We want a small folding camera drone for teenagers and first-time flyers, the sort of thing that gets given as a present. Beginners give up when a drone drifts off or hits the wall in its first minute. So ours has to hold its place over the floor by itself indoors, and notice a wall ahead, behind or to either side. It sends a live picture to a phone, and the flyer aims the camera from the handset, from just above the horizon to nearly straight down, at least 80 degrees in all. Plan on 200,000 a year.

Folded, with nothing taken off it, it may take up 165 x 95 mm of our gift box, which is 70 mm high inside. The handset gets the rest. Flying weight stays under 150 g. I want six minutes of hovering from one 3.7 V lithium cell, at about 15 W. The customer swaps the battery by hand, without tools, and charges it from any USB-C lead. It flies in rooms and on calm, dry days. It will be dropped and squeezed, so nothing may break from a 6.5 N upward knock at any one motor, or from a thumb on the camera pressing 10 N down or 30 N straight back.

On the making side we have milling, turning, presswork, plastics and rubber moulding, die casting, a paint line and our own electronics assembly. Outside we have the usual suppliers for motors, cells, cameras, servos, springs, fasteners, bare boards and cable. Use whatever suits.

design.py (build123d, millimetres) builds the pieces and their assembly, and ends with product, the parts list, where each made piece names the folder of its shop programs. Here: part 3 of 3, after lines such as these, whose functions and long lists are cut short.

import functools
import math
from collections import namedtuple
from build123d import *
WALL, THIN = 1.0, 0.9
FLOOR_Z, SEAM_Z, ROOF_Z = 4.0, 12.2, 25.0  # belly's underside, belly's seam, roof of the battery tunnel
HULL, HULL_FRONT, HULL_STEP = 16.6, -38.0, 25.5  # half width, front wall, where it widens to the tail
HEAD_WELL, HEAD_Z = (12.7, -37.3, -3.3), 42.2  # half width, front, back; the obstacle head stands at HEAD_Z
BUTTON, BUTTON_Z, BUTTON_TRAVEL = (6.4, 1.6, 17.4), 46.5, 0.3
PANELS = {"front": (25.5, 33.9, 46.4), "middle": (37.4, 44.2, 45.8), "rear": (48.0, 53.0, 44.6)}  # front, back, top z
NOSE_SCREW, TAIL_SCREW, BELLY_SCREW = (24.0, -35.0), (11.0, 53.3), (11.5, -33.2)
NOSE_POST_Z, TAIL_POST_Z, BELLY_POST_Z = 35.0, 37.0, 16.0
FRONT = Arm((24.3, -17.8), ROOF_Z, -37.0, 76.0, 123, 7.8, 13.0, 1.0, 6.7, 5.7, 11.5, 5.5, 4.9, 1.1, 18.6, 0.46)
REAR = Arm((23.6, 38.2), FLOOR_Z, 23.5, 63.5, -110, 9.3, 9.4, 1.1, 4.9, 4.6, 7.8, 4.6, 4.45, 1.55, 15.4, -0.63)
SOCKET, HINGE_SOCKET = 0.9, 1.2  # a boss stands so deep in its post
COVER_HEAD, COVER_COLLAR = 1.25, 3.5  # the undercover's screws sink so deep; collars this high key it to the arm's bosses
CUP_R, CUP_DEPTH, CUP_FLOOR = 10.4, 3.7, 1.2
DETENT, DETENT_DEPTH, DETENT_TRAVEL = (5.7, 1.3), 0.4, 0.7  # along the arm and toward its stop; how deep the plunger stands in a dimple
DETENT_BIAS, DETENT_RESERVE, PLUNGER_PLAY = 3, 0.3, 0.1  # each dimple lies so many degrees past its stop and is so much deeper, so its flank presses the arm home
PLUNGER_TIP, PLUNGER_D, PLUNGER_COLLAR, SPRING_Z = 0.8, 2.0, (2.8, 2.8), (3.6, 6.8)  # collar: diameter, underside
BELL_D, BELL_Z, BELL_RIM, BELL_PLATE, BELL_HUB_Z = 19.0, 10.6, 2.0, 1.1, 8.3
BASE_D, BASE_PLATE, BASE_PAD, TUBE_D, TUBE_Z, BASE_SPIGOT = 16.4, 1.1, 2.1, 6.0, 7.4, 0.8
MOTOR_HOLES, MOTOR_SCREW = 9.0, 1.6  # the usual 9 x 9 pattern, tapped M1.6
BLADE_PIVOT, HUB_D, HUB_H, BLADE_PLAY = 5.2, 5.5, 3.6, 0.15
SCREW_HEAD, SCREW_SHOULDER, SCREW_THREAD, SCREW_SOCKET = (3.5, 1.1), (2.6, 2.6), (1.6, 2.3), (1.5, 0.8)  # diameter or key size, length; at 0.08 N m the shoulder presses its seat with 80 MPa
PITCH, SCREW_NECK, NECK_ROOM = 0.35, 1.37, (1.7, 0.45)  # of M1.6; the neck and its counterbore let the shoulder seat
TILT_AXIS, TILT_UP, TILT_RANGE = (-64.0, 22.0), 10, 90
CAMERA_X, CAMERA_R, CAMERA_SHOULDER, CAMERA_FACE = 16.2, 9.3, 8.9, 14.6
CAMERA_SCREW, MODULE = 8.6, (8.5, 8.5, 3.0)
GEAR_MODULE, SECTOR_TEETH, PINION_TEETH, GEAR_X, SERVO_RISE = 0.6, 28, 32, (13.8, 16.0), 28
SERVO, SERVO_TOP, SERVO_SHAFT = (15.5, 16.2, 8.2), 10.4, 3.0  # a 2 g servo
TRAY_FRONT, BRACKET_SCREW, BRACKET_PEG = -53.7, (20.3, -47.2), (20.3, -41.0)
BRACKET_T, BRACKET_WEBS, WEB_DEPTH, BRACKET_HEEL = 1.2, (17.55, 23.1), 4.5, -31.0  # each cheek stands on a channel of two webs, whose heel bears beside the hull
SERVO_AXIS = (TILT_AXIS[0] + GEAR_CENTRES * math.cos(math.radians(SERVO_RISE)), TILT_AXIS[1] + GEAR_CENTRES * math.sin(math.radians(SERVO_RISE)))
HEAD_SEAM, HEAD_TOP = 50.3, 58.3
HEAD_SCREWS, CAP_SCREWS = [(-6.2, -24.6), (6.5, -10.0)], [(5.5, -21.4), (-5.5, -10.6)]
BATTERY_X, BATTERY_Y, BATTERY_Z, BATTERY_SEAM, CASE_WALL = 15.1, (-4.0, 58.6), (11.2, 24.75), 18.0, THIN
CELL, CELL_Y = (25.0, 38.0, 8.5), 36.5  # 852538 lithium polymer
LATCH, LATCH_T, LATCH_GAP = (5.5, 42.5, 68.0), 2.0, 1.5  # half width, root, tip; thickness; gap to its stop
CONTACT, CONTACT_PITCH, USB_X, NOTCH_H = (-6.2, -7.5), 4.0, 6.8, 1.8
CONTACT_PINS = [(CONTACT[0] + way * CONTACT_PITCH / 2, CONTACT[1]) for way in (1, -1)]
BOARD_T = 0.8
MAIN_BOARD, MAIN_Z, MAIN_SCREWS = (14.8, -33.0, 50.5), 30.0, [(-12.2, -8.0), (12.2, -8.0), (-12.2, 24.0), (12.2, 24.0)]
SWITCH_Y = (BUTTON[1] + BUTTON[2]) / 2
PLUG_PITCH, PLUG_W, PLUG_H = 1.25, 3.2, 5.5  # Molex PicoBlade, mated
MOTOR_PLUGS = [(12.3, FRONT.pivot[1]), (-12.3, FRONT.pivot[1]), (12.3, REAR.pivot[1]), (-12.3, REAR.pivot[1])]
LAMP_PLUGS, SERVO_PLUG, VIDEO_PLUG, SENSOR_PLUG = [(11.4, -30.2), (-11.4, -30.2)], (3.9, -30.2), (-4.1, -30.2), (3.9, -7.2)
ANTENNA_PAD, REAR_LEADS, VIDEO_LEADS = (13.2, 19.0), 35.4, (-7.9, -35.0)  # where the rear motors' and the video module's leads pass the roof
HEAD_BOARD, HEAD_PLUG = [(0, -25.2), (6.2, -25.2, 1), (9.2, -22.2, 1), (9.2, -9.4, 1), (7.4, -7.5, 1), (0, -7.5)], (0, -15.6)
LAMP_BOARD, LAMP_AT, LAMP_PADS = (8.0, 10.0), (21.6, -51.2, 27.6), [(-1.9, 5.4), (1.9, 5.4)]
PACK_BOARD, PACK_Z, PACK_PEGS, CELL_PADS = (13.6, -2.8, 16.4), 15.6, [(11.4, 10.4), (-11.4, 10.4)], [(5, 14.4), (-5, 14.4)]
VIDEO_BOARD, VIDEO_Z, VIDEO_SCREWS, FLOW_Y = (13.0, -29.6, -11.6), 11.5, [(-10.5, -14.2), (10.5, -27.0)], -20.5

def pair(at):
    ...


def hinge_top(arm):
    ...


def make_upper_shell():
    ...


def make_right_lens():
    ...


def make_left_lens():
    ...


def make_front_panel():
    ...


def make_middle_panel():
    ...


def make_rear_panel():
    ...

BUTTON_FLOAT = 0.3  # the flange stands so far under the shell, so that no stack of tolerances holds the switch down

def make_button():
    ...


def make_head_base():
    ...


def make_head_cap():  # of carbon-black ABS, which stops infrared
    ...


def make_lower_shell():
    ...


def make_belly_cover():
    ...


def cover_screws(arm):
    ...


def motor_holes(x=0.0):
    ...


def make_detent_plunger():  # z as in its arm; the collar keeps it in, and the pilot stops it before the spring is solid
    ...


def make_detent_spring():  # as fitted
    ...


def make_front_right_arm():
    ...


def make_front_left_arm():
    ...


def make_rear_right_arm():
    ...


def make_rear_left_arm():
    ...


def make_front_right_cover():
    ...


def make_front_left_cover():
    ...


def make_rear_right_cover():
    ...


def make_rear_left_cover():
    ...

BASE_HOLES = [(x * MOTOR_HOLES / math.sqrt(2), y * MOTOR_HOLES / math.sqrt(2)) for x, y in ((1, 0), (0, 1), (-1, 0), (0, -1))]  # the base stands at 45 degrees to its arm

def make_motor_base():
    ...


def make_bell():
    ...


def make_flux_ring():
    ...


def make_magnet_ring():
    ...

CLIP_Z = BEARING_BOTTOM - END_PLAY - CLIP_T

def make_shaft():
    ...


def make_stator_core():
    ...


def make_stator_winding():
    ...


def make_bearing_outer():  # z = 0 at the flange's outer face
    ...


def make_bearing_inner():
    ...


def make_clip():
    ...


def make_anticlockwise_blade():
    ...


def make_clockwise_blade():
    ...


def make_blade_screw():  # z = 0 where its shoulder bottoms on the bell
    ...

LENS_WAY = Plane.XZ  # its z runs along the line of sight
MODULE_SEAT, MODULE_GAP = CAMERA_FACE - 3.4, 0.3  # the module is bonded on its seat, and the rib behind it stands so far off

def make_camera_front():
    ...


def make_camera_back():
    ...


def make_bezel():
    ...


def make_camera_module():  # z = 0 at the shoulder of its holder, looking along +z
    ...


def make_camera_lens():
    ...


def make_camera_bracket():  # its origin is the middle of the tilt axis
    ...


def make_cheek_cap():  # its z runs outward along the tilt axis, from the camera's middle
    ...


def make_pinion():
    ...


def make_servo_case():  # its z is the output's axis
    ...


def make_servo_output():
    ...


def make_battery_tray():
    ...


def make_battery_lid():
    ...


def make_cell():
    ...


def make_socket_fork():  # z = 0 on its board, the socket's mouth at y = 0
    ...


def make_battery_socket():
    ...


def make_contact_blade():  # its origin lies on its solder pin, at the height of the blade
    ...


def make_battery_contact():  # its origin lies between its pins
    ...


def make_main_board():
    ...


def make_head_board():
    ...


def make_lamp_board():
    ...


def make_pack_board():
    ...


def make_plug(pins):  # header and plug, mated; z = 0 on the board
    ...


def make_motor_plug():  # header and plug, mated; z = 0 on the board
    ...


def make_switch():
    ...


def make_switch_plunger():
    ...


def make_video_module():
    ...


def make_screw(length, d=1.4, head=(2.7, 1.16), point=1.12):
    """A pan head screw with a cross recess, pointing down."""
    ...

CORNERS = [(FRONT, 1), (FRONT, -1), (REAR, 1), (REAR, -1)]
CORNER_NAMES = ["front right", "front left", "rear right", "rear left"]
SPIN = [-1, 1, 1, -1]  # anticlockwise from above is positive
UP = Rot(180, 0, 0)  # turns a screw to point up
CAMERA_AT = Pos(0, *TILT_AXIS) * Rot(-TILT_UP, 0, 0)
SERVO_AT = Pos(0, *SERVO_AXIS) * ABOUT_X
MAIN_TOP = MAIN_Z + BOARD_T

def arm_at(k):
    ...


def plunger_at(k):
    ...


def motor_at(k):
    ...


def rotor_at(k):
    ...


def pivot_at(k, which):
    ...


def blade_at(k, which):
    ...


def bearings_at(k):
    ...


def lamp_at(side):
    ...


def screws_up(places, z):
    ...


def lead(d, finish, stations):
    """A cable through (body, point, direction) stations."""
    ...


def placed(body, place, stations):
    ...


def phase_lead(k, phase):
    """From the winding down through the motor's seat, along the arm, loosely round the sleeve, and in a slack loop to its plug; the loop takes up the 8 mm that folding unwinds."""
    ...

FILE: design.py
def body_leads():
    top, up, down, aft, fore = MAIN_TOP + PLUG_H, (0, 0, 1), (0, 0, -1), (0, 1, 0), (0, -1, 0)
    fixed = lambda d, finish, *stations: lead(d, finish, [("body", *station) for station in stations])
    colours, leads = ("red rubber", "black rubber", "white rubber", "yellow rubber"), []
    for side, (x, y) in zip((1, -1), LAMP_PLUGS):
        for colour, (pad, high), pin in zip(colours, LAMP_PADS, (-0.5, 0.5)):  # red from the lamp's plus pad to pin 1
            leads.append(fixed(0.5, colour, ((side * LAMP_AT[0] + pad, LAMP_AT[1] + BOARD_T, LAMP_AT[2] + high), aft), ((side * 18.9 + pin, -41, 35.2), (-0.5 * side, 1, 0.45)),
                               ((x + side * 1.2 + pin * PLUG_PITCH, y - 2.4, top + 2.6), (-0.6 * side, 1, 0)), ((x + pin * PLUG_PITCH, y, top), down)))
    for colour, pin in zip(colours, (-1, 0, 1)):
        x, y = SERVO_PLUG[0] + pin * PLUG_PITCH, SERVO_PLUG[1]
        leads.append(fixed(0.5, colour, ((x, SERVO_AXIS[0] - SERVO[2] / 2 + SERVO[1], 32.5), aft), ((x, y - 3.7, 34.7), up), ((x, y - 3.7, top + 0.2), up), ((x, y - 1.85, top + 2.05), aft), ((x, y, top), down)))
    for colour, pin in zip(colours, (-1.5, -0.5, 0.5, 1.5)):
        x, y, riser = VIDEO_PLUG[0] + pin * PLUG_PITCH, VIDEO_PLUG[1], VIDEO_LEADS[0] + 0.55 * pin
        leads.append(fixed(0.5, colour, ((-9.5, VIDEO_BOARD[1] + 7.75 + pin * PLUG_PITCH, VIDEO_Z + BOARD_T + 3.4), up), ((riser, -30, 20.5), fore), ((riser, VIDEO_LEADS[1], ROOF_Z), up),
                           ((riser, VIDEO_LEADS[1], 31), up), ((x - 0.8, y - 2.3, top + 2.5), (0.4, 1, 0)), ((x, y, top), down)))
    for colour, pin in zip((*colours, *colours), range(-3, 4)):  # 75 mm long and folded over the board, so that it is plugged in with the upper shell held 60 mm off
        x, y, flat, (plug_x, plug_y) = pin * PLUG_PITCH, HEAD_PLUG[1], pin * 0.55, SENSOR_PLUG
        leads.append(fixed(0.5, colour, ((x, y, HEAD_SEAM - PLUG_H), down), ((0.7 * x, y - 4, 40), fore), ((flat, y - 8, 39.6), fore), ((flat, y - 11, 36.6), down), ((flat, y - 8, 33.6), aft), ((flat, y - 1, 33.6), aft),
                           ((flat, y + 3.4, 37), up), ((flat, plug_y - 1.6, 40.4), aft), ((flat, plug_y + 5, 40.6), aft), ((flat + 1.5, plug_y + 11.6, 37.2), down), ((plug_x + flat, plug_y + 8.2, 33.8), fore),
                           ((plug_x + 0.8 * x, plug_y + 4.4, top), up), ((plug_x + x, plug_y + 2.2, top + 2.2), fore), ((plug_x + x, plug_y, top), down)))
    for x in (-2.4, -0.8, 0.8, 2.4):
        leads.append(fixed(0.2, "#c8821e plastic", ((x, FLOW_Y + 3, FLOOR_Z + WALL + 1.2 + MODULE[2]), up), ((x, FLOW_Y + 4.4, VIDEO_Z - 1), aft), ((x, VIDEO_BOARD[2] + 2, VIDEO_Z - 2), aft),
                           ((x, VIDEO_BOARD[2] + 4, VIDEO_Z - 0.2), up), ((x, VIDEO_BOARD[2] + 2, VIDEO_Z + BOARD_T + 0.7), fore), ((x, VIDEO_BOARD[2] - 0.3, VIDEO_Z + BOARD_T + 0.7), fore)))
        leads.append(lead(0.2, "#c8821e plastic", placed("camera", CAMERA_AT, [((x, MODULE[2] - MODULE_SEAT, -3.4), aft), ((x, 2, -5.2), aft), ((x, 8.6, -5.2), aft)]) +
                          [("body", (x, y, z), way) for y, z, way in ((-50, 12, aft), (-47, 17, up), (-44.6, 21.5, aft), (-42.2, 17, down), (-39.2, SEAM_Z - 0.7, aft),
                                                                     (-35.5, SEAM_Z - 0.7, aft), (VIDEO_BOARD[1] + 0.3, VIDEO_Z + BOARD_T + 0.7, aft))]))
    leads.append(fixed(0.5, "white rubber", ((*ANTENNA_PAD, MAIN_TOP), up), ((ANTENNA_PAD[0] + 1.2, ANTENNA_PAD[1] - 4, 35), (0.1, -1, 0)), ((HULL - 1.13, -8, 35), fore)))  # 2.4 GHz aerial, taped to the wall
    leads.append(fixed(0.5, "white rubber", ((10.5, VIDEO_BOARD[2] - 3, VIDEO_Z + BOARD_T), up), ((12.6, -17.5, 17), (0.4, -1, 0.4)), ((HULL - 1.3, -30, 21), (0, -1, 0.2))))  # Wi-Fi aerial
    for colour, (x, y) in zip(colours, CELL_PADS):
        leads.append(lead(0.3, colour, [("battery", (x, CELL_Y - CELL[1] / 2, PACK_Z + 2.4), fore), ("battery", (x, y, PACK_Z + BOARD_T), down)]))
    return leads


if __name__ == "__main__":
    base, bell, flux_ring, magnet, shaft, clip = make_motor_base(), make_bell(), make_flux_ring(), make_magnet_ring(), make_shaft(), make_clip()
    core, winding, outer, inner = make_stator_core(), make_stator_winding(), make_bearing_outer(), make_bearing_inner()
    anticlockwise, clockwise, blade_screw = make_anticlockwise_blade(), make_clockwise_blade(), make_blade_screw()
    short_screw, long_screw, motor_plug = make_screw(4), make_screw(5), make_motor_plug()
    motor_screw, pinion_screw = (make_screw(length, MOTOR_SCREW, (3.2, 1.3), 0.19) for length in (3, 5))
    module, lens, cheek_cap, lamp_board, plugs = make_camera_module(), make_camera_lens(), make_cheek_cap(), make_lamp_board(), {n: make_plug(n) for n in (2, 3, 4, 7)}
    modules_at = [CAMERA_AT * LENS_WAY.location * Pos(0, 0, MODULE_SEAT), Pos(0, FLOW_Y, FLOOR_Z + WALL + 1.2) * UP]

    fork, contact_blade, plunger, spring, four = make_socket_fork(), make_contact_blade(), make_detent_plunger(), make_detent_spring(), range(4)
    assembly = Compound(children=[
        Location() * make_lower_shell(),  # Lower shell-1
        Location() * make_upper_shell(),  # Upper shell-1
        Location() * make_belly_cover(),  # Belly cover-1
        Location() * make_right_lens(),  # Right nose lens-1
        Location() * make_left_lens(),  # Left nose lens-1
        Location() * make_front_panel(),  # Front spine panel-1
        Location() * make_middle_panel(),  # Middle spine panel-1
        Location() * make_rear_panel(),  # Rear spine panel-1
        Location() * make_button(),  # Power button-1
        Location() * make_head_base(),  # Obstacle head base-1
        Location() * make_head_cap(),  # Obstacle head cap-1
        arm_at(0) * make_front_right_arm(),  # Front right arm-1
        arm_at(1) * make_front_left_arm(),  # Front left arm-1
        arm_at(2) * make_rear_right_arm(),  # Rear right arm-1
        arm_at(3) * make_rear_left_arm(),  # Rear left arm-1
        arm_at(0) * make_front_right_cover(),  # Front right undercover-1
        arm_at(1) * make_front_left_cover(),  # Front left undercover-1
        arm_at(2) * make_rear_right_cover(),  # Rear right undercover-1
        arm_at(3) * make_rear_left_cover(),  # Rear left undercover-1
        *[plunger_at(k) * plunger for k in four],  # Detent plunger
        *[plunger_at(k) * Pos(0, 0, SPRING_Z[0]) * spring for k in four],  # Detent spring
        *[motor_at(k) * Rot(0, 0, 45) * base for k in four],  # Motor base
        *[motor_at(k) * core for k in four],  # Stator core
        *[motor_at(k) * winding for k in four],  # Stator winding
        *[place * outer for k in four for place in bearings_at(k)],  # Bearing outer ring
        *[place * inner for k in four for place in bearings_at(k)],  # Bearing inner ring
        *[rotor_at(k) * bell for k in four],  # Motor bell
        *[rotor_at(k) * flux_ring for k in four],  # Flux ring
        *[rotor_at(k) * magnet for k in four],  # Magnet ring
        *[rotor_at(k) * shaft for k in four],  # Motor shaft
        *[rotor_at(k) * Pos(0, 0, CLIP_Z) * clip for k in four],  # Shaft clip
        *[blade_at(k, which) * anticlockwise for k in four if SPIN[k] > 0 for which in (0, 1)],  # Anticlockwise blade
        *[blade_at(k, which) * clockwise for k in four if SPIN[k] < 0 for which in (0, 1)],  # Clockwise blade
        *[pivot_at(k, which) * blade_screw for k in four for which in (0, 1)],  # Blade screw
        Pos(0, *TILT_AXIS) * make_camera_bracket(),  # Camera bracket-1
        *[Pos(0, *TILT_AXIS) * Rot(0, 90 * side, 0) * cheek_cap for side in (1, -1)],  # Cheek cap
        CAMERA_AT * make_camera_front(),  # Camera front-1
        CAMERA_AT * make_camera_back(),  # Camera back-1
        CAMERA_AT * make_bezel(),  # Camera bezel-1
        *[place * module for place in modules_at],  # Camera module
        *[place * lens for place in modules_at],  # Camera lens
        SERVO_AT * make_servo_case(),  # Servo case-1
        SERVO_AT * make_servo_output(),  # Servo output-1
        SERVO_AT * make_pinion(),  # Tilt pinion-1
        Location() * make_battery_tray(),  # Battery tray-1
        Location() * make_battery_lid(),  # Battery lid-1
        Pos(0, CELL_Y, BATTERY_Z[0] + CASE_WALL) * make_cell(),  # Cell-1
        Pos(0, 0, PACK_Z) * make_pack_board(),  # Battery board-1
        Pos(CONTACT[0], BATTERY_Y[0], PACK_Z + BOARD_T) * make_battery_socket(),  # Battery socket-1
        Pos(*CONTACT, BATTERY_SEAM) * make_battery_contact(),  # Battery contact-1
        *[Pos(x, BATTERY_Y[0], PACK_Z + BOARD_T) * fork for x, _ in CONTACT_PINS],  # Socket fork
        *[Pos(*at, BATTERY_SEAM) * contact_blade for at in CONTACT_PINS],  # Contact blade
        Pos(0, 0, MAIN_Z) * make_main_board(),  # Main board-1
        Pos(0, 0, HEAD_SEAM) * make_head_board(),  # Obstacle board-1
        *[lamp_at(side) * lamp_board for side in (1, -1)],  # Lamp board
        Pos(0, 0, VIDEO_Z) * make_video_module(),  # Video module-1
        Pos(0, SWITCH_Y, MAIN_TOP) * make_switch(),  # Power switch-1
        Pos(0, SWITCH_Y, MAIN_TOP) * make_switch_plunger(),  # Switch plunger-1
        *[Pos(*at, MAIN_TOP) * Rot(0, 0, math.copysign(90, at[0])) * motor_plug for at in MOTOR_PLUGS],  # Motor plug
        *[Pos(*at, MAIN_TOP) * plugs[2] for at in LAMP_PLUGS],  # Lamp plug
        Pos(*SERVO_PLUG, MAIN_TOP) * plugs[3],  # Servo plug-1
        Pos(*VIDEO_PLUG, MAIN_TOP) * plugs[4],  # Video plug-1
        *[place * plugs[7] for place in (Pos(*SENSOR_PLUG, MAIN_TOP), Pos(*HEAD_PLUG, HEAD_SEAM) * UP)],  # Sensor plug
        *[place * motor_screw for k in four for place in (motor_at(k) * screw for screw in screws_up(motor_holes(), -CUP_FLOOR))],  # Motor screw
        SERVO_AT * Pos(0, 0, GEAR_X[1]) * pinion_screw,  # Pinion screw-1
        *[arm_at(k) * place * long_screw for k in four for place in screws_up(cover_screws(CORNERS[k][0]), COVER_HEAD)],  # Undercover screw
        *[place * long_screw for arm in (FRONT, REAR) for place in screws_up(pair(arm.pivot), hinge_top(arm) - HINGE_SOCKET - WALL)],  # Hinge screw
        *[place * long_screw for at, z in ((NOSE_SCREW, NOSE_POST_Z), (TAIL_SCREW, TAIL_POST_Z), (BELLY_SCREW, BELLY_POST_Z)) for place in screws_up(pair(at), z - SOCKET - WALL)],  # Shell screw
        *[place * long_screw for place in screws_up(pair(BRACKET_SCREW), ROOF_Z - BRACKET_T)],  # Bracket screw
        *[CAMERA_AT * LENS_WAY.location * place * long_screw for place in screws_up(pair((CAMERA_SCREW, 0)), -0.4 - WALL)],  # Camera screw
        *[place * long_screw for place in (*screws_up(CAP_SCREWS, HEAD_SEAM - WALL), *screws_up(HEAD_SCREWS, HEAD_Z - WALL))],  # Obstacle head screw
        *[Pos(*at, z + BOARD_T) * short_screw for places, z in ((MAIN_SCREWS, MAIN_Z), (VIDEO_SCREWS, VIDEO_Z)) for at in places],  # Board screw
    ])

    BLACK = "#323232 plastic"
    moulded = lambda *names: {name: {"folder": name.lower().replace(" ", "_"), "material": "ABS", "finish": BLACK} for name in names}
    made = lambda name, material, finish, **more: {name: {"folder": name.lower().replace(" ", "_"), "material": material, "finish": finish, **more}}
    m16 = lambda male, at, z0, z1: {"male": male, "d": 1.6, "pitch": PITCH, "from": [*at, z0], "to": [*at, z1]}
    MOTOR = "brushless outrunner motor 1503, 4500 rpm/V, 3.7 V 10 W, balanced, with ball bearings, leads and two M1.6 blade holes"
    of_motor = lambda finish, material, grams, **more: {"bought": MOTOR, "finish": finish, "material": material, "grams": grams, **more}
    CAMERA, SERVO_NAME, SWITCH = "camera module 720p with lens and ribbon, 3 V 0.2 W", "micro servo 2 g, 3.7 V, 180 degrees, 0.03 N m", "tact switch 4.5 x 4.5 x 7 with its own return spring, 1.6 N, 12 V 50 mA"
    PACK_SOCKET, HEADER = "blade socket with sprung forks, 2 poles at 4 mm, 15 A", "blade contact header with solder pins, 2 poles at 4 mm, 15 A"
    plug = lambda pins: {"bought": f"PicoBlade connector 1.25 mm, {pins} pins, header with keyed plug", "finish": "white plastic", "material": "PA6", "grams": 0.04 * pins}
    pieces = {
        **moulded("Lower shell", "Upper shell", "Belly cover", "Power button", "Obstacle head base", "Obstacle head cap", "Camera bracket", "Cheek cap", "Camera front", "Camera back", "Battery tray", "Battery lid"),
        **moulded(*(f"{corner.capitalize()} {piece}" for corner in CORNER_NAMES for piece in ("arm", "undercover"))),
        **made("Right nose lens", "PC", "#2fb4e8 plastic"),
        **made("Left nose lens", "PC", "#2fb4e8 plastic"),
        **made("Front spine panel", "PC", "#45b8ea plastic"),
        **made("Middle spine panel", "PC", "#45b8ea plastic"),
        **made("Rear spine panel", "PC", "#a646b4 plastic"),
        **made("Camera bezel", "ABS", "#c8c8c8 paint"),
        **made("Tilt pinion", "acetal (POM)", "white plastic"),
        **made("Detent plunger", "acetal (POM)", "black plastic"),
        **made("Detent spring", "spring steel", "steel"),
        **made("Anticlockwise blade", "PA6", "#474747 plastic"),
        **made("Clockwise blade", "PA6", "#474747 plastic"),
        **made("Blade screw", "bolt steel 23MnB4", "nickel", threads=[m16(True, (0, 0), -PITCH, -SCREW_THREAD[1])]),
        **made("Main board", "FR4", "blue plastic"),
        **made("Obstacle board", "FR4", "black plastic"),
        **made("Lamp board", "FR4", "white plastic"),
        **made("Battery board", "FR4", "green plastic"),
        "Motor base": of_motor("aluminium", "aluminium", 0.82, threads=[m16(False, at, 0, BASE_PAD) for at in BASE_HOLES]),
        "Motor bell": of_motor("aluminium", "aluminium", 0.86, threads=[m16(False, at, BELL_Z - NECK_ROOM[1], BELL_HUB_Z) for at in pair((BLADE_PIVOT, 0))]),
        "Flux ring": of_motor("nickel", "steel", 0.98),
        "Motor shaft": of_motor("stainless steel", "stainless steel 420", 0.21),
        "Stator core": of_motor("dark grey paint", "electrical steel M270-35A", 1.7),
        "Stator winding": of_motor("copper", "copper", 1.0),
        "Magnet ring": of_motor("nickel", "steel", 1.25),
        "Bearing outer ring": of_motor("steel", "steel", 0.12),
        "Bearing inner ring": of_motor("steel", "steel", 0.04),
        "Shaft clip": of_motor("blackened steel", "spring steel", 0.01),
        "Camera module": {"bought": CAMERA, "finish": "black plastic", "material": "PC", "grams": 0.45},
        "Camera lens": {"bought": CAMERA, "finish": "#1c2c44 plastic", "material": "glass", "grams": 0.05},
        "Servo case": {"bought": SERVO_NAME, "finish": "#2850b0 plastic", "material": "ABS", "grams": 1.9},
        "Servo output": {"bought": SERVO_NAME, "finish": "white plastic", "material": "acetal (POM)", "grams": 0.1, "threads": [m16(False, (0, 0), GEAR_X[1] - 1.0, GEAR_X[1] - 5.8)]},
        "Cell": {"bought": "lithium polymer cell 852538, 3.7 V 600 mAh 25C", "finish": "aluminium", "material": "aluminium", "grams": 14.4},
        "Battery socket": {"bought": PACK_SOCKET, "finish": "black plastic", "material": "PA6", "grams": 0.15},
        "Socket fork": {"bought": PACK_SOCKET, "finish": "brass", "material": "phosphor bronze", "grams": 0.08},
        "Battery contact": {"bought": HEADER, "finish": "black plastic", "material": "PA6", "grams": 0.45},
        "Contact blade": {"bought": HEADER, "finish": "brass", "material": "brass", "grams": 0.18},
        "Video module": {"bought": "Wi-Fi video module for two cameras, 3.7 V 1 W", "finish": "green plastic", "material": "FR4", "grams": 2.0},
        "Power switch": {"bought": SWITCH, "finish": "steel", "material": "PA6", "grams": 0.1},
        "Switch plunger": {"bought": SWITCH, "finish": "black plastic", "material": "PA6", "grams": 0.02},
        "Motor plug": {"bought": "Micro-Lock Plus connector 1.25 mm, 3 pins, 3 A with 26 AWG, header with keyed and latched plug", "finish": "black plastic", "material": "PA6", "grams": 0.16},
        "Lamp plug": plug(2), "Servo plug": plug(3), "Video plug": plug(4), "Sensor plug": plug(7),
        "Motor screw": {"bought": "ISO7045 M1.6x3"},
        "Pinion screw": {"bought": "ISO7045 M1.6x5"},
        "Board screw": {"bought": "TAPPING 1.4x4"},
        **{name: {"bought": "TAPPING 1.4x5"} for name in ("Hinge screw", "Undercover screw", "Shell screw", "Bracket screw", "Camera screw", "Obstacle head screw")},
    }
    copies = lambda name, first, count=1: [f"{name}-{first + n + 1}" for n in range(count)]
    arm_of, cover_of = (lambda k: f"{CORNER_NAMES[k].capitalize()} arm-1"), (lambda k: f"{CORNER_NAMES[k].capitalize()} undercover-1")
    blade_of = lambda k, which: f"{'Anticlockwise' if SPIN[k] > 0 else 'Clockwise'} blade-{2 * (k // 2) + which + 1}"
    put = lambda names, way=None, travel=None: {"put": [names] if isinstance(names, str) else names, **({"from": list(way), "travel": travel} if way else {})}
    ABOVE, BELOW, BEHIND = (0, 0, 1), (0, 0, -1), (0, 1, 0)
    SIGHT = Vector(0, -1, 0).rotate(Axis.X, -TILT_UP)
    BLADE_SWING = {FRONT: ([-134, 128], [-134, 128]), REAR: ([-133, 129], [-126, 136])}  # until a blade meets the other's hub
    STOWED = {FRONT: (0, 90, -95), REAR: (0, 75, -105)}  # rotor and blades, laid along the arm for folding
    LATCH_DIP = 5.2  # degrees, until it meets its stop
    stowed = lambda k: dict(zip((f"{CORNER_NAMES[k]} {part}" for part in ("rotor", "blade 1", "blade 2")), STOWED[CORNERS[k][0]]))

    socket, header = ["Battery socket-1", *copies("Socket fork", 0, 2)], ["Battery contact-1", *copies("Contact blade", 0, 2)]
    bodies = {"body": ["Lower shell-1"], "camera": ["Camera front-1", "Camera back-1", "Camera bezel-1", "Camera module-1", "Camera lens-1", *copies("Camera screw", 0, 2)],
              "pinion": ["Servo output-1", "Tilt pinion-1", "Pinion screw-1"], "button": ["Power button-1"], "plunger": ["Switch plunger-1"],
              "battery": ["Battery tray-1", "Battery lid-1", "Cell-1", "Battery board-1", *socket]}
    joins = [["Right nose lens-1", "Lower shell-1", "glue"], ["Left nose lens-1", "Lower shell-1", "glue"], ["Camera bezel-1", "Camera front-1", "glue"], ["Camera module-2", "Belly cover-1", "glue"],
             *([f"{which.capitalize()} spine panel-1", "Upper shell-1", "glue"] for which in PANELS), *([cap, "Camera bracket-1", "glue"] for cap in copies("Cheek cap", 0, 2)),
             *([lamp, "Lower shell-1", "glue"] for lamp in copies("Lamp board", 0, 2)),
             ["Camera module-1", "Camera front-1", "glue"],  # neutral-cure silicone round its holder, in the pocket
             ["Battery lid-1", "Battery tray-1", "weld"],
             ["Cell-1", "Battery tray-1", "glue"],  # double-sided tape
             *([part, "Battery board-1", "solder"] for part in socket[1:]), ["Sensor plug-2", "Obstacle board-1", "solder"]]
    on_main = [*copies("Motor plug", 0, 4), *copies("Lamp plug", 0, 2), "Servo plug-1", "Video plug-1", "Sensor plug-1"]
    joins += [[part, "Main board-1", "solder"] for part in (*on_main, "Power switch-1", *header[1:])]
    joints = [{"name": "tilt", "type": "hinge", "on": "body", "moves": "camera", "at": [0, *TILT_AXIS], "axis": [1, 0, 0], "range": [0, TILT_RANGE]},
              {"name": "servo", "type": "hinge", "on": "body", "moves": "pinion", "at": [GEAR_X[0], *SERVO_AXIS], "axis": [1, 0, 0]},
              {"name": "button", "type": "slide", "on": "body", "moves": "button", "at": [0, SWITCH_Y, BUTTON_Z], "axis": BELOW, "range": [-BUTTON_FLOAT, BUTTON_TRAVEL]},
              {"name": "switch", "type": "slide", "on": "body", "moves": "plunger", "at": [0, SWITCH_Y, MAIN_TOP + 2.3], "axis": BELOW, "range": [0, BUTTON_TRAVEL], "holds_by": ["Switch plunger-1", "Power switch-1"]},
              {"name": "battery", "type": "slide", "on": "body", "moves": "battery", "at": [0, CELL_Y, BATTERY_SEAM], "axis": BEHIND, "range": [0, 66], "comes_out": True,
               "after": {"latch": LATCH_DIP}, "holds_by": ["latch", "Lower shell-1"]}]
    limbs = [{"name": "latch", "of": "Battery lid-1", "box": [[-LATCH[0] - 0.4, LATCH[1], BATTERY_Z[1] - LATCH_T - 0.1], [LATCH[0] + 0.4, LATCH[2] + 1, BATTERY_Z[1] + 2]],
              "at": [0, LATCH[1], BATTERY_Z[1] - LATCH_T / 2], "axis": [-1, 0, 0], "range": [0, LATCH_DIP]}]
    followers = [{"joint": "switch", "between": ["Switch plunger-1", "Power button-1"], "toward": -1}]
    # Tilt: the servo's 0.03 N m through 32 to 28 teeth. Rotors: 2.5 mN m at 9,200 rpm to hover; a full cell gives 4.7 mN m at 12,500 rpm, and 1.9 times the weight in thrust.
    drives = [{"joint": "tilt", "by": ["Servo case-1", "Servo output-1"], "rated": 0.01, "peak": 0.023, "speed": 60, "brake": False}]
    stops, springs, arms = [{"joint": "battery", "at": 0, "between": ["Battery tray-1", "Lower shell-1"]}], [], []
    for k, (arm, side) in enumerate(CORNERS):
        name, n, axis, host = CORNER_NAMES[k], k + 1, [0, 0, side], "Lower shell-1" if arm is FRONT else "Belly cover-1"
        outers, inners = copies("Bearing outer ring", 2 * k, 2), copies("Bearing inner ring", 2 * k, 2)
        bodies[f"{name} arm"] = [arm_of(k), cover_of(k), f"Motor base-{n}", f"Stator core-{n}", f"Stator winding-{n}", f"Detent spring-{n}", *outers, *copies("Motor screw", 4 * k, 4), *copies("Undercover screw", 2 * k, 2)]
        bodies[f"{name} rotor"] = [f"Motor bell-{n}", f"Flux ring-{n}", f"Magnet ring-{n}", f"Motor shaft-{n}", f"Shaft clip-{n}", *inners, *copies("Blade screw", 2 * k, 2)]
        joins += [[screw, f"Motor bell-{n}", "glue"] for screw in copies("Blade screw", 2 * k, 2)]  # thread-locking patch
        joins += [[screw, f"Motor base-{n}", "glue"] for screw in copies("Motor screw", 4 * k, 4)]  # thread-locking patch
        joints += [{"name": f"{name} fold", "type": "hinge", "on": "body", "moves": f"{name} arm", "at": list((arm_at(k) * Pos(0, 0, arm.neck_top / 2)).position), "axis": axis, "range": sorted([0, arm.fold]),
                    "after": stowed(k), "holds_by": [f"Detent plunger-{n}", host]},
                   {"name": f"{name} rotor", "type": "hinge", "on": f"{name} arm", "moves": f"{name} rotor", "at": list((motor_at(k) * Pos(0, 0, TUBE_Z / 2)).position), "axis": axis}]
        stops += [{"joint": f"{name} fold", "at": 0, "between": [arm_of(k), host]}, {"joint": f"{name} fold", "at": arm.fold, "between": [arm_of(k), "Lower shell-1"]}]
        for which in (0, 1):
            blade = f"{name} blade {which + 1}"
            bodies[blade] = [blade_of(k, which)]
            joints.append({"name": blade, "type": "hinge", "on": f"{name} rotor", "moves": blade, "at": list((pivot_at(k, which) * Pos(0, 0, 1.3)).position), "axis": axis,
                           "range": BLADE_SWING[arm][which], "holds_by": "load"})  # spinning throws it out; at rest it lies loose
        bodies[f"{name} plunger"] = [f"Detent plunger-{n}"]
        seat, floor = (list((plunger_at(k) * Pos(0, 0, z)).position) for z in SPRING_Z)
        joints.append({"name": f"{name} detent", "type": "slide", "on": f"{name} arm", "moves": f"{name} plunger", "at": seat, "axis": ABOVE, "range": [-DETENT_RESERVE, DETENT_TRAVEL]})
        followers.append({"joint": f"{name} detent", "between": [f"Detent plunger-{n}", host], "toward": -1})
        springs.append({"copy": f"Detent spring-{n}", "from": [f"{name} arm", floor], "to": [f"{name} plunger", seat]})
        drives.append({"joint": f"{name} rotor", "by": [f"Stator core-{n}", f"Magnet ring-{n}"], "rated": 0.003, "peak": 0.0047, "speed": 75000, "brake": False})
        motor = [*(f"{part}-{n}" for part in ("Motor base", "Stator core", "Stator winding", "Motor bell", "Flux ring", "Magnet ring", "Motor shaft", "Shaft clip")), *outers, *inners]
        arms.append({"group": f"arm {n}", "steps": [put(arm_of(k)), put(motor, ABOVE, 14), put(copies("Motor screw", 4 * k, 4), BELOW, 8),
                                                    put(f"Detent spring-{n}", BELOW, 8), put(f"Detent plunger-{n}", BELOW, 8), put(cover_of(k), BELOW, 6), put(copies("Undercover screw", 2 * k, 2), BELOW, 8)]})
    order = [
        put("Lower shell-1"),
        {"group": "servo", "steps": [put(["Servo case-1", "Servo output-1"]), put("Tilt pinion-1", (1, 0, 0), 6), put("Pinion screw-1", (1, 0, 0), 6)]}, put("@servo", ABOVE, 18),
        put("Camera bracket-1", BELOW, 22), put(copies("Bracket screw", 0, 2), BELOW, 16),
        {"group": "camera", "steps": [put("Camera front-1"), put("Camera bezel-1", SIGHT, 4), put(["Camera module-1", "Camera lens-1"], -SIGHT, 18), put("Camera back-1", -SIGHT, 12),
                                      put(copies("Camera screw", 0, 2), -SIGHT, 16)]},
        put("@camera", Vector(0, -1, 0).rotate(Axis.X, SERVO_RISE), 26), put("Cheek cap-1", (1, 0, 0), 14), put("Cheek cap-2", (-1, 0, 0), 14),
        {"group": "belly", "steps": [put("Belly cover-1"), put(["Camera module-2", "Camera lens-2"], ABOVE, 14), put("Video module-1", ABOVE, 8), put(copies("Board screw", 4, 2), ABOVE, 10),
                                     arms[2], put("@arm 3", ABOVE, 12), arms[3], put("@arm 4", ABOVE, 12)]},
        put("@belly", BELOW, 16), put([*copies("Hinge screw", 2, 2), *copies("Shell screw", 4, 2)], BELOW, 22),
        {"group": "main board", "steps": [put("Main board-1"), put(on_main, ABOVE, 5), put(["Power switch-1", "Switch plunger-1"], ABOVE, 5), put(header, BELOW, 5)]},
        put("@main board", ABOVE, 25), put(copies("Board screw", 0, 4), ABOVE, 14), put(copies("Lamp board", 0, 2), ABOVE, 14), put(["Right nose lens-1", "Left nose lens-1"], ABOVE, 6),
        arms[0], put("@arm 1", ABOVE, 16), arms[1], put("@arm 2", ABOVE, 16), put("Power button-1", ABOVE, 8),
        {"group": "canopy", "steps": [
            put("Upper shell-1"), put([f"{which.capitalize()} spine panel-1" for which in PANELS], ABOVE, 8),
            {"group": "obstacle head", "steps": [put("Obstacle head base-1"), {"group": "obstacle board", "steps": [put("Obstacle board-1"), put("Sensor plug-2", BELOW, 5)]}, put("@obstacle board", ABOVE, 8),
                                                 put("Obstacle head cap-1", ABOVE, 6), put(copies("Obstacle head screw", 0, 2), BELOW, 14)]},
            put("@obstacle head", ABOVE, 10), put(copies("Obstacle head screw", 2, 2), BELOW, 14)]},
        put("@canopy", ABOVE, 16), put([*copies("Hinge screw", 0, 2), *copies("Shell screw", 0, 4)], BELOW, 44),
        put([blade_of(k, which) for k in four for which in (0, 1)], ABOVE, 6), put(copies("Blade screw", 0, 8), ABOVE, 9),
        {"group": "battery", "steps": [put("Battery tray-1"), put("Cell-1", ABOVE, 10), {"group": "battery board", "steps": [put("Battery board-1"), put(socket, ABOVE, 5)]},
                                       put("@battery board", ABOVE, 6), put("Battery lid-1", ABOVE, 6)]},
        put("@battery", BEHIND, 66)]
    rotors = lambda turns: {f"{CORNER_NAMES[k]} rotor": 360 * turns * SPIN[k] * CORNERS[k][1] for k in four}
    folds = lambda ks, on: {f"{CORNER_NAMES[k]} fold": CORNERS[k][0].fold * on for k in ks}
    product = {
        "name": "Folding camera quadcopter", "yearly": 200000, "balances": True, "pieces": pieces, "bodies": bodies, "joins": joins, "joints": joints, "stops": stops, "limbs": limbs, "followers": followers, "springs": springs,
        "couples": [{"follows": "servo", "drive": "tilt", "ratio": -SECTOR_TEETH / PINION_TEETH, "between": ["Tilt pinion-1", "Camera back-1"]}],
        "drives": drives, "tools": [{"on": "Camera front-1", "at": list((CAMERA_AT * Pos(0, -CAMERA_FACE, 0)).position), "payload_kg": 0}],
        # VSW, 3.7 V, 0.7 A, from VBAT through a load switch; +3V3, 0.1 A, from the regulator that the power button latches.
        # Each motor: its own controller and six-transistor bridge on VBAT, by three 26 AWG phase leads to its 3 A plug; sensorless, with no brake.
        # A shunt in each bridge holds its motor to 2.5 A, also as it speeds up, and cuts it off when it stalls; the pack trips at 12.3 A at the least.
        # Servo: VSW and a pulse output, three leads. Video module: VSW and a serial link, four leads; it feeds both cameras by their ribbons.
        # Obstacle board: +3V3, four emitter outputs and the four receivers' common input, on seven leads. Nose lamps: VSW and a low-side switch, two leads each.
        # The inertial sensor, barometer and radio sit on the main board. The power button, or the handset's stop, makes the flight controller cut all four bridges.
        "cables": [*(phase_lead(k, phase) for k in four for phase in range(3)), *body_leads()],
        "order": order,
        "show": [{"move": {**rotors(3), "tilt": TILT_RANGE}, "seconds": 1.5, "steady": True}, {"move": {**rotors(6), "tilt": 0}, "seconds": 1.5, "steady": True},
                 {"move": {joint: angle + rotors(6).get(joint, 0) for k in four for joint, angle in stowed(k).items()}, "seconds": 0.8},
                 {"move": folds((2, 3), 1), "seconds": 1.1}, {"move": folds((0, 1), 1), "seconds": 1.1}],
        "spec": {"grams": 135, "volts": 3.7, "watts": 15, "run_hours": 0.1,
                 "loads": [*({"on": f"Motor base-{n}", "newtons": 6.5, "way": ABOVE} for n in (1, 3)), {"on": "Camera front-1", "newtons": 10, "way": BELOW}, {"on": "Camera front-1", "newtons": 30, "way": BEHIND}]},
    }
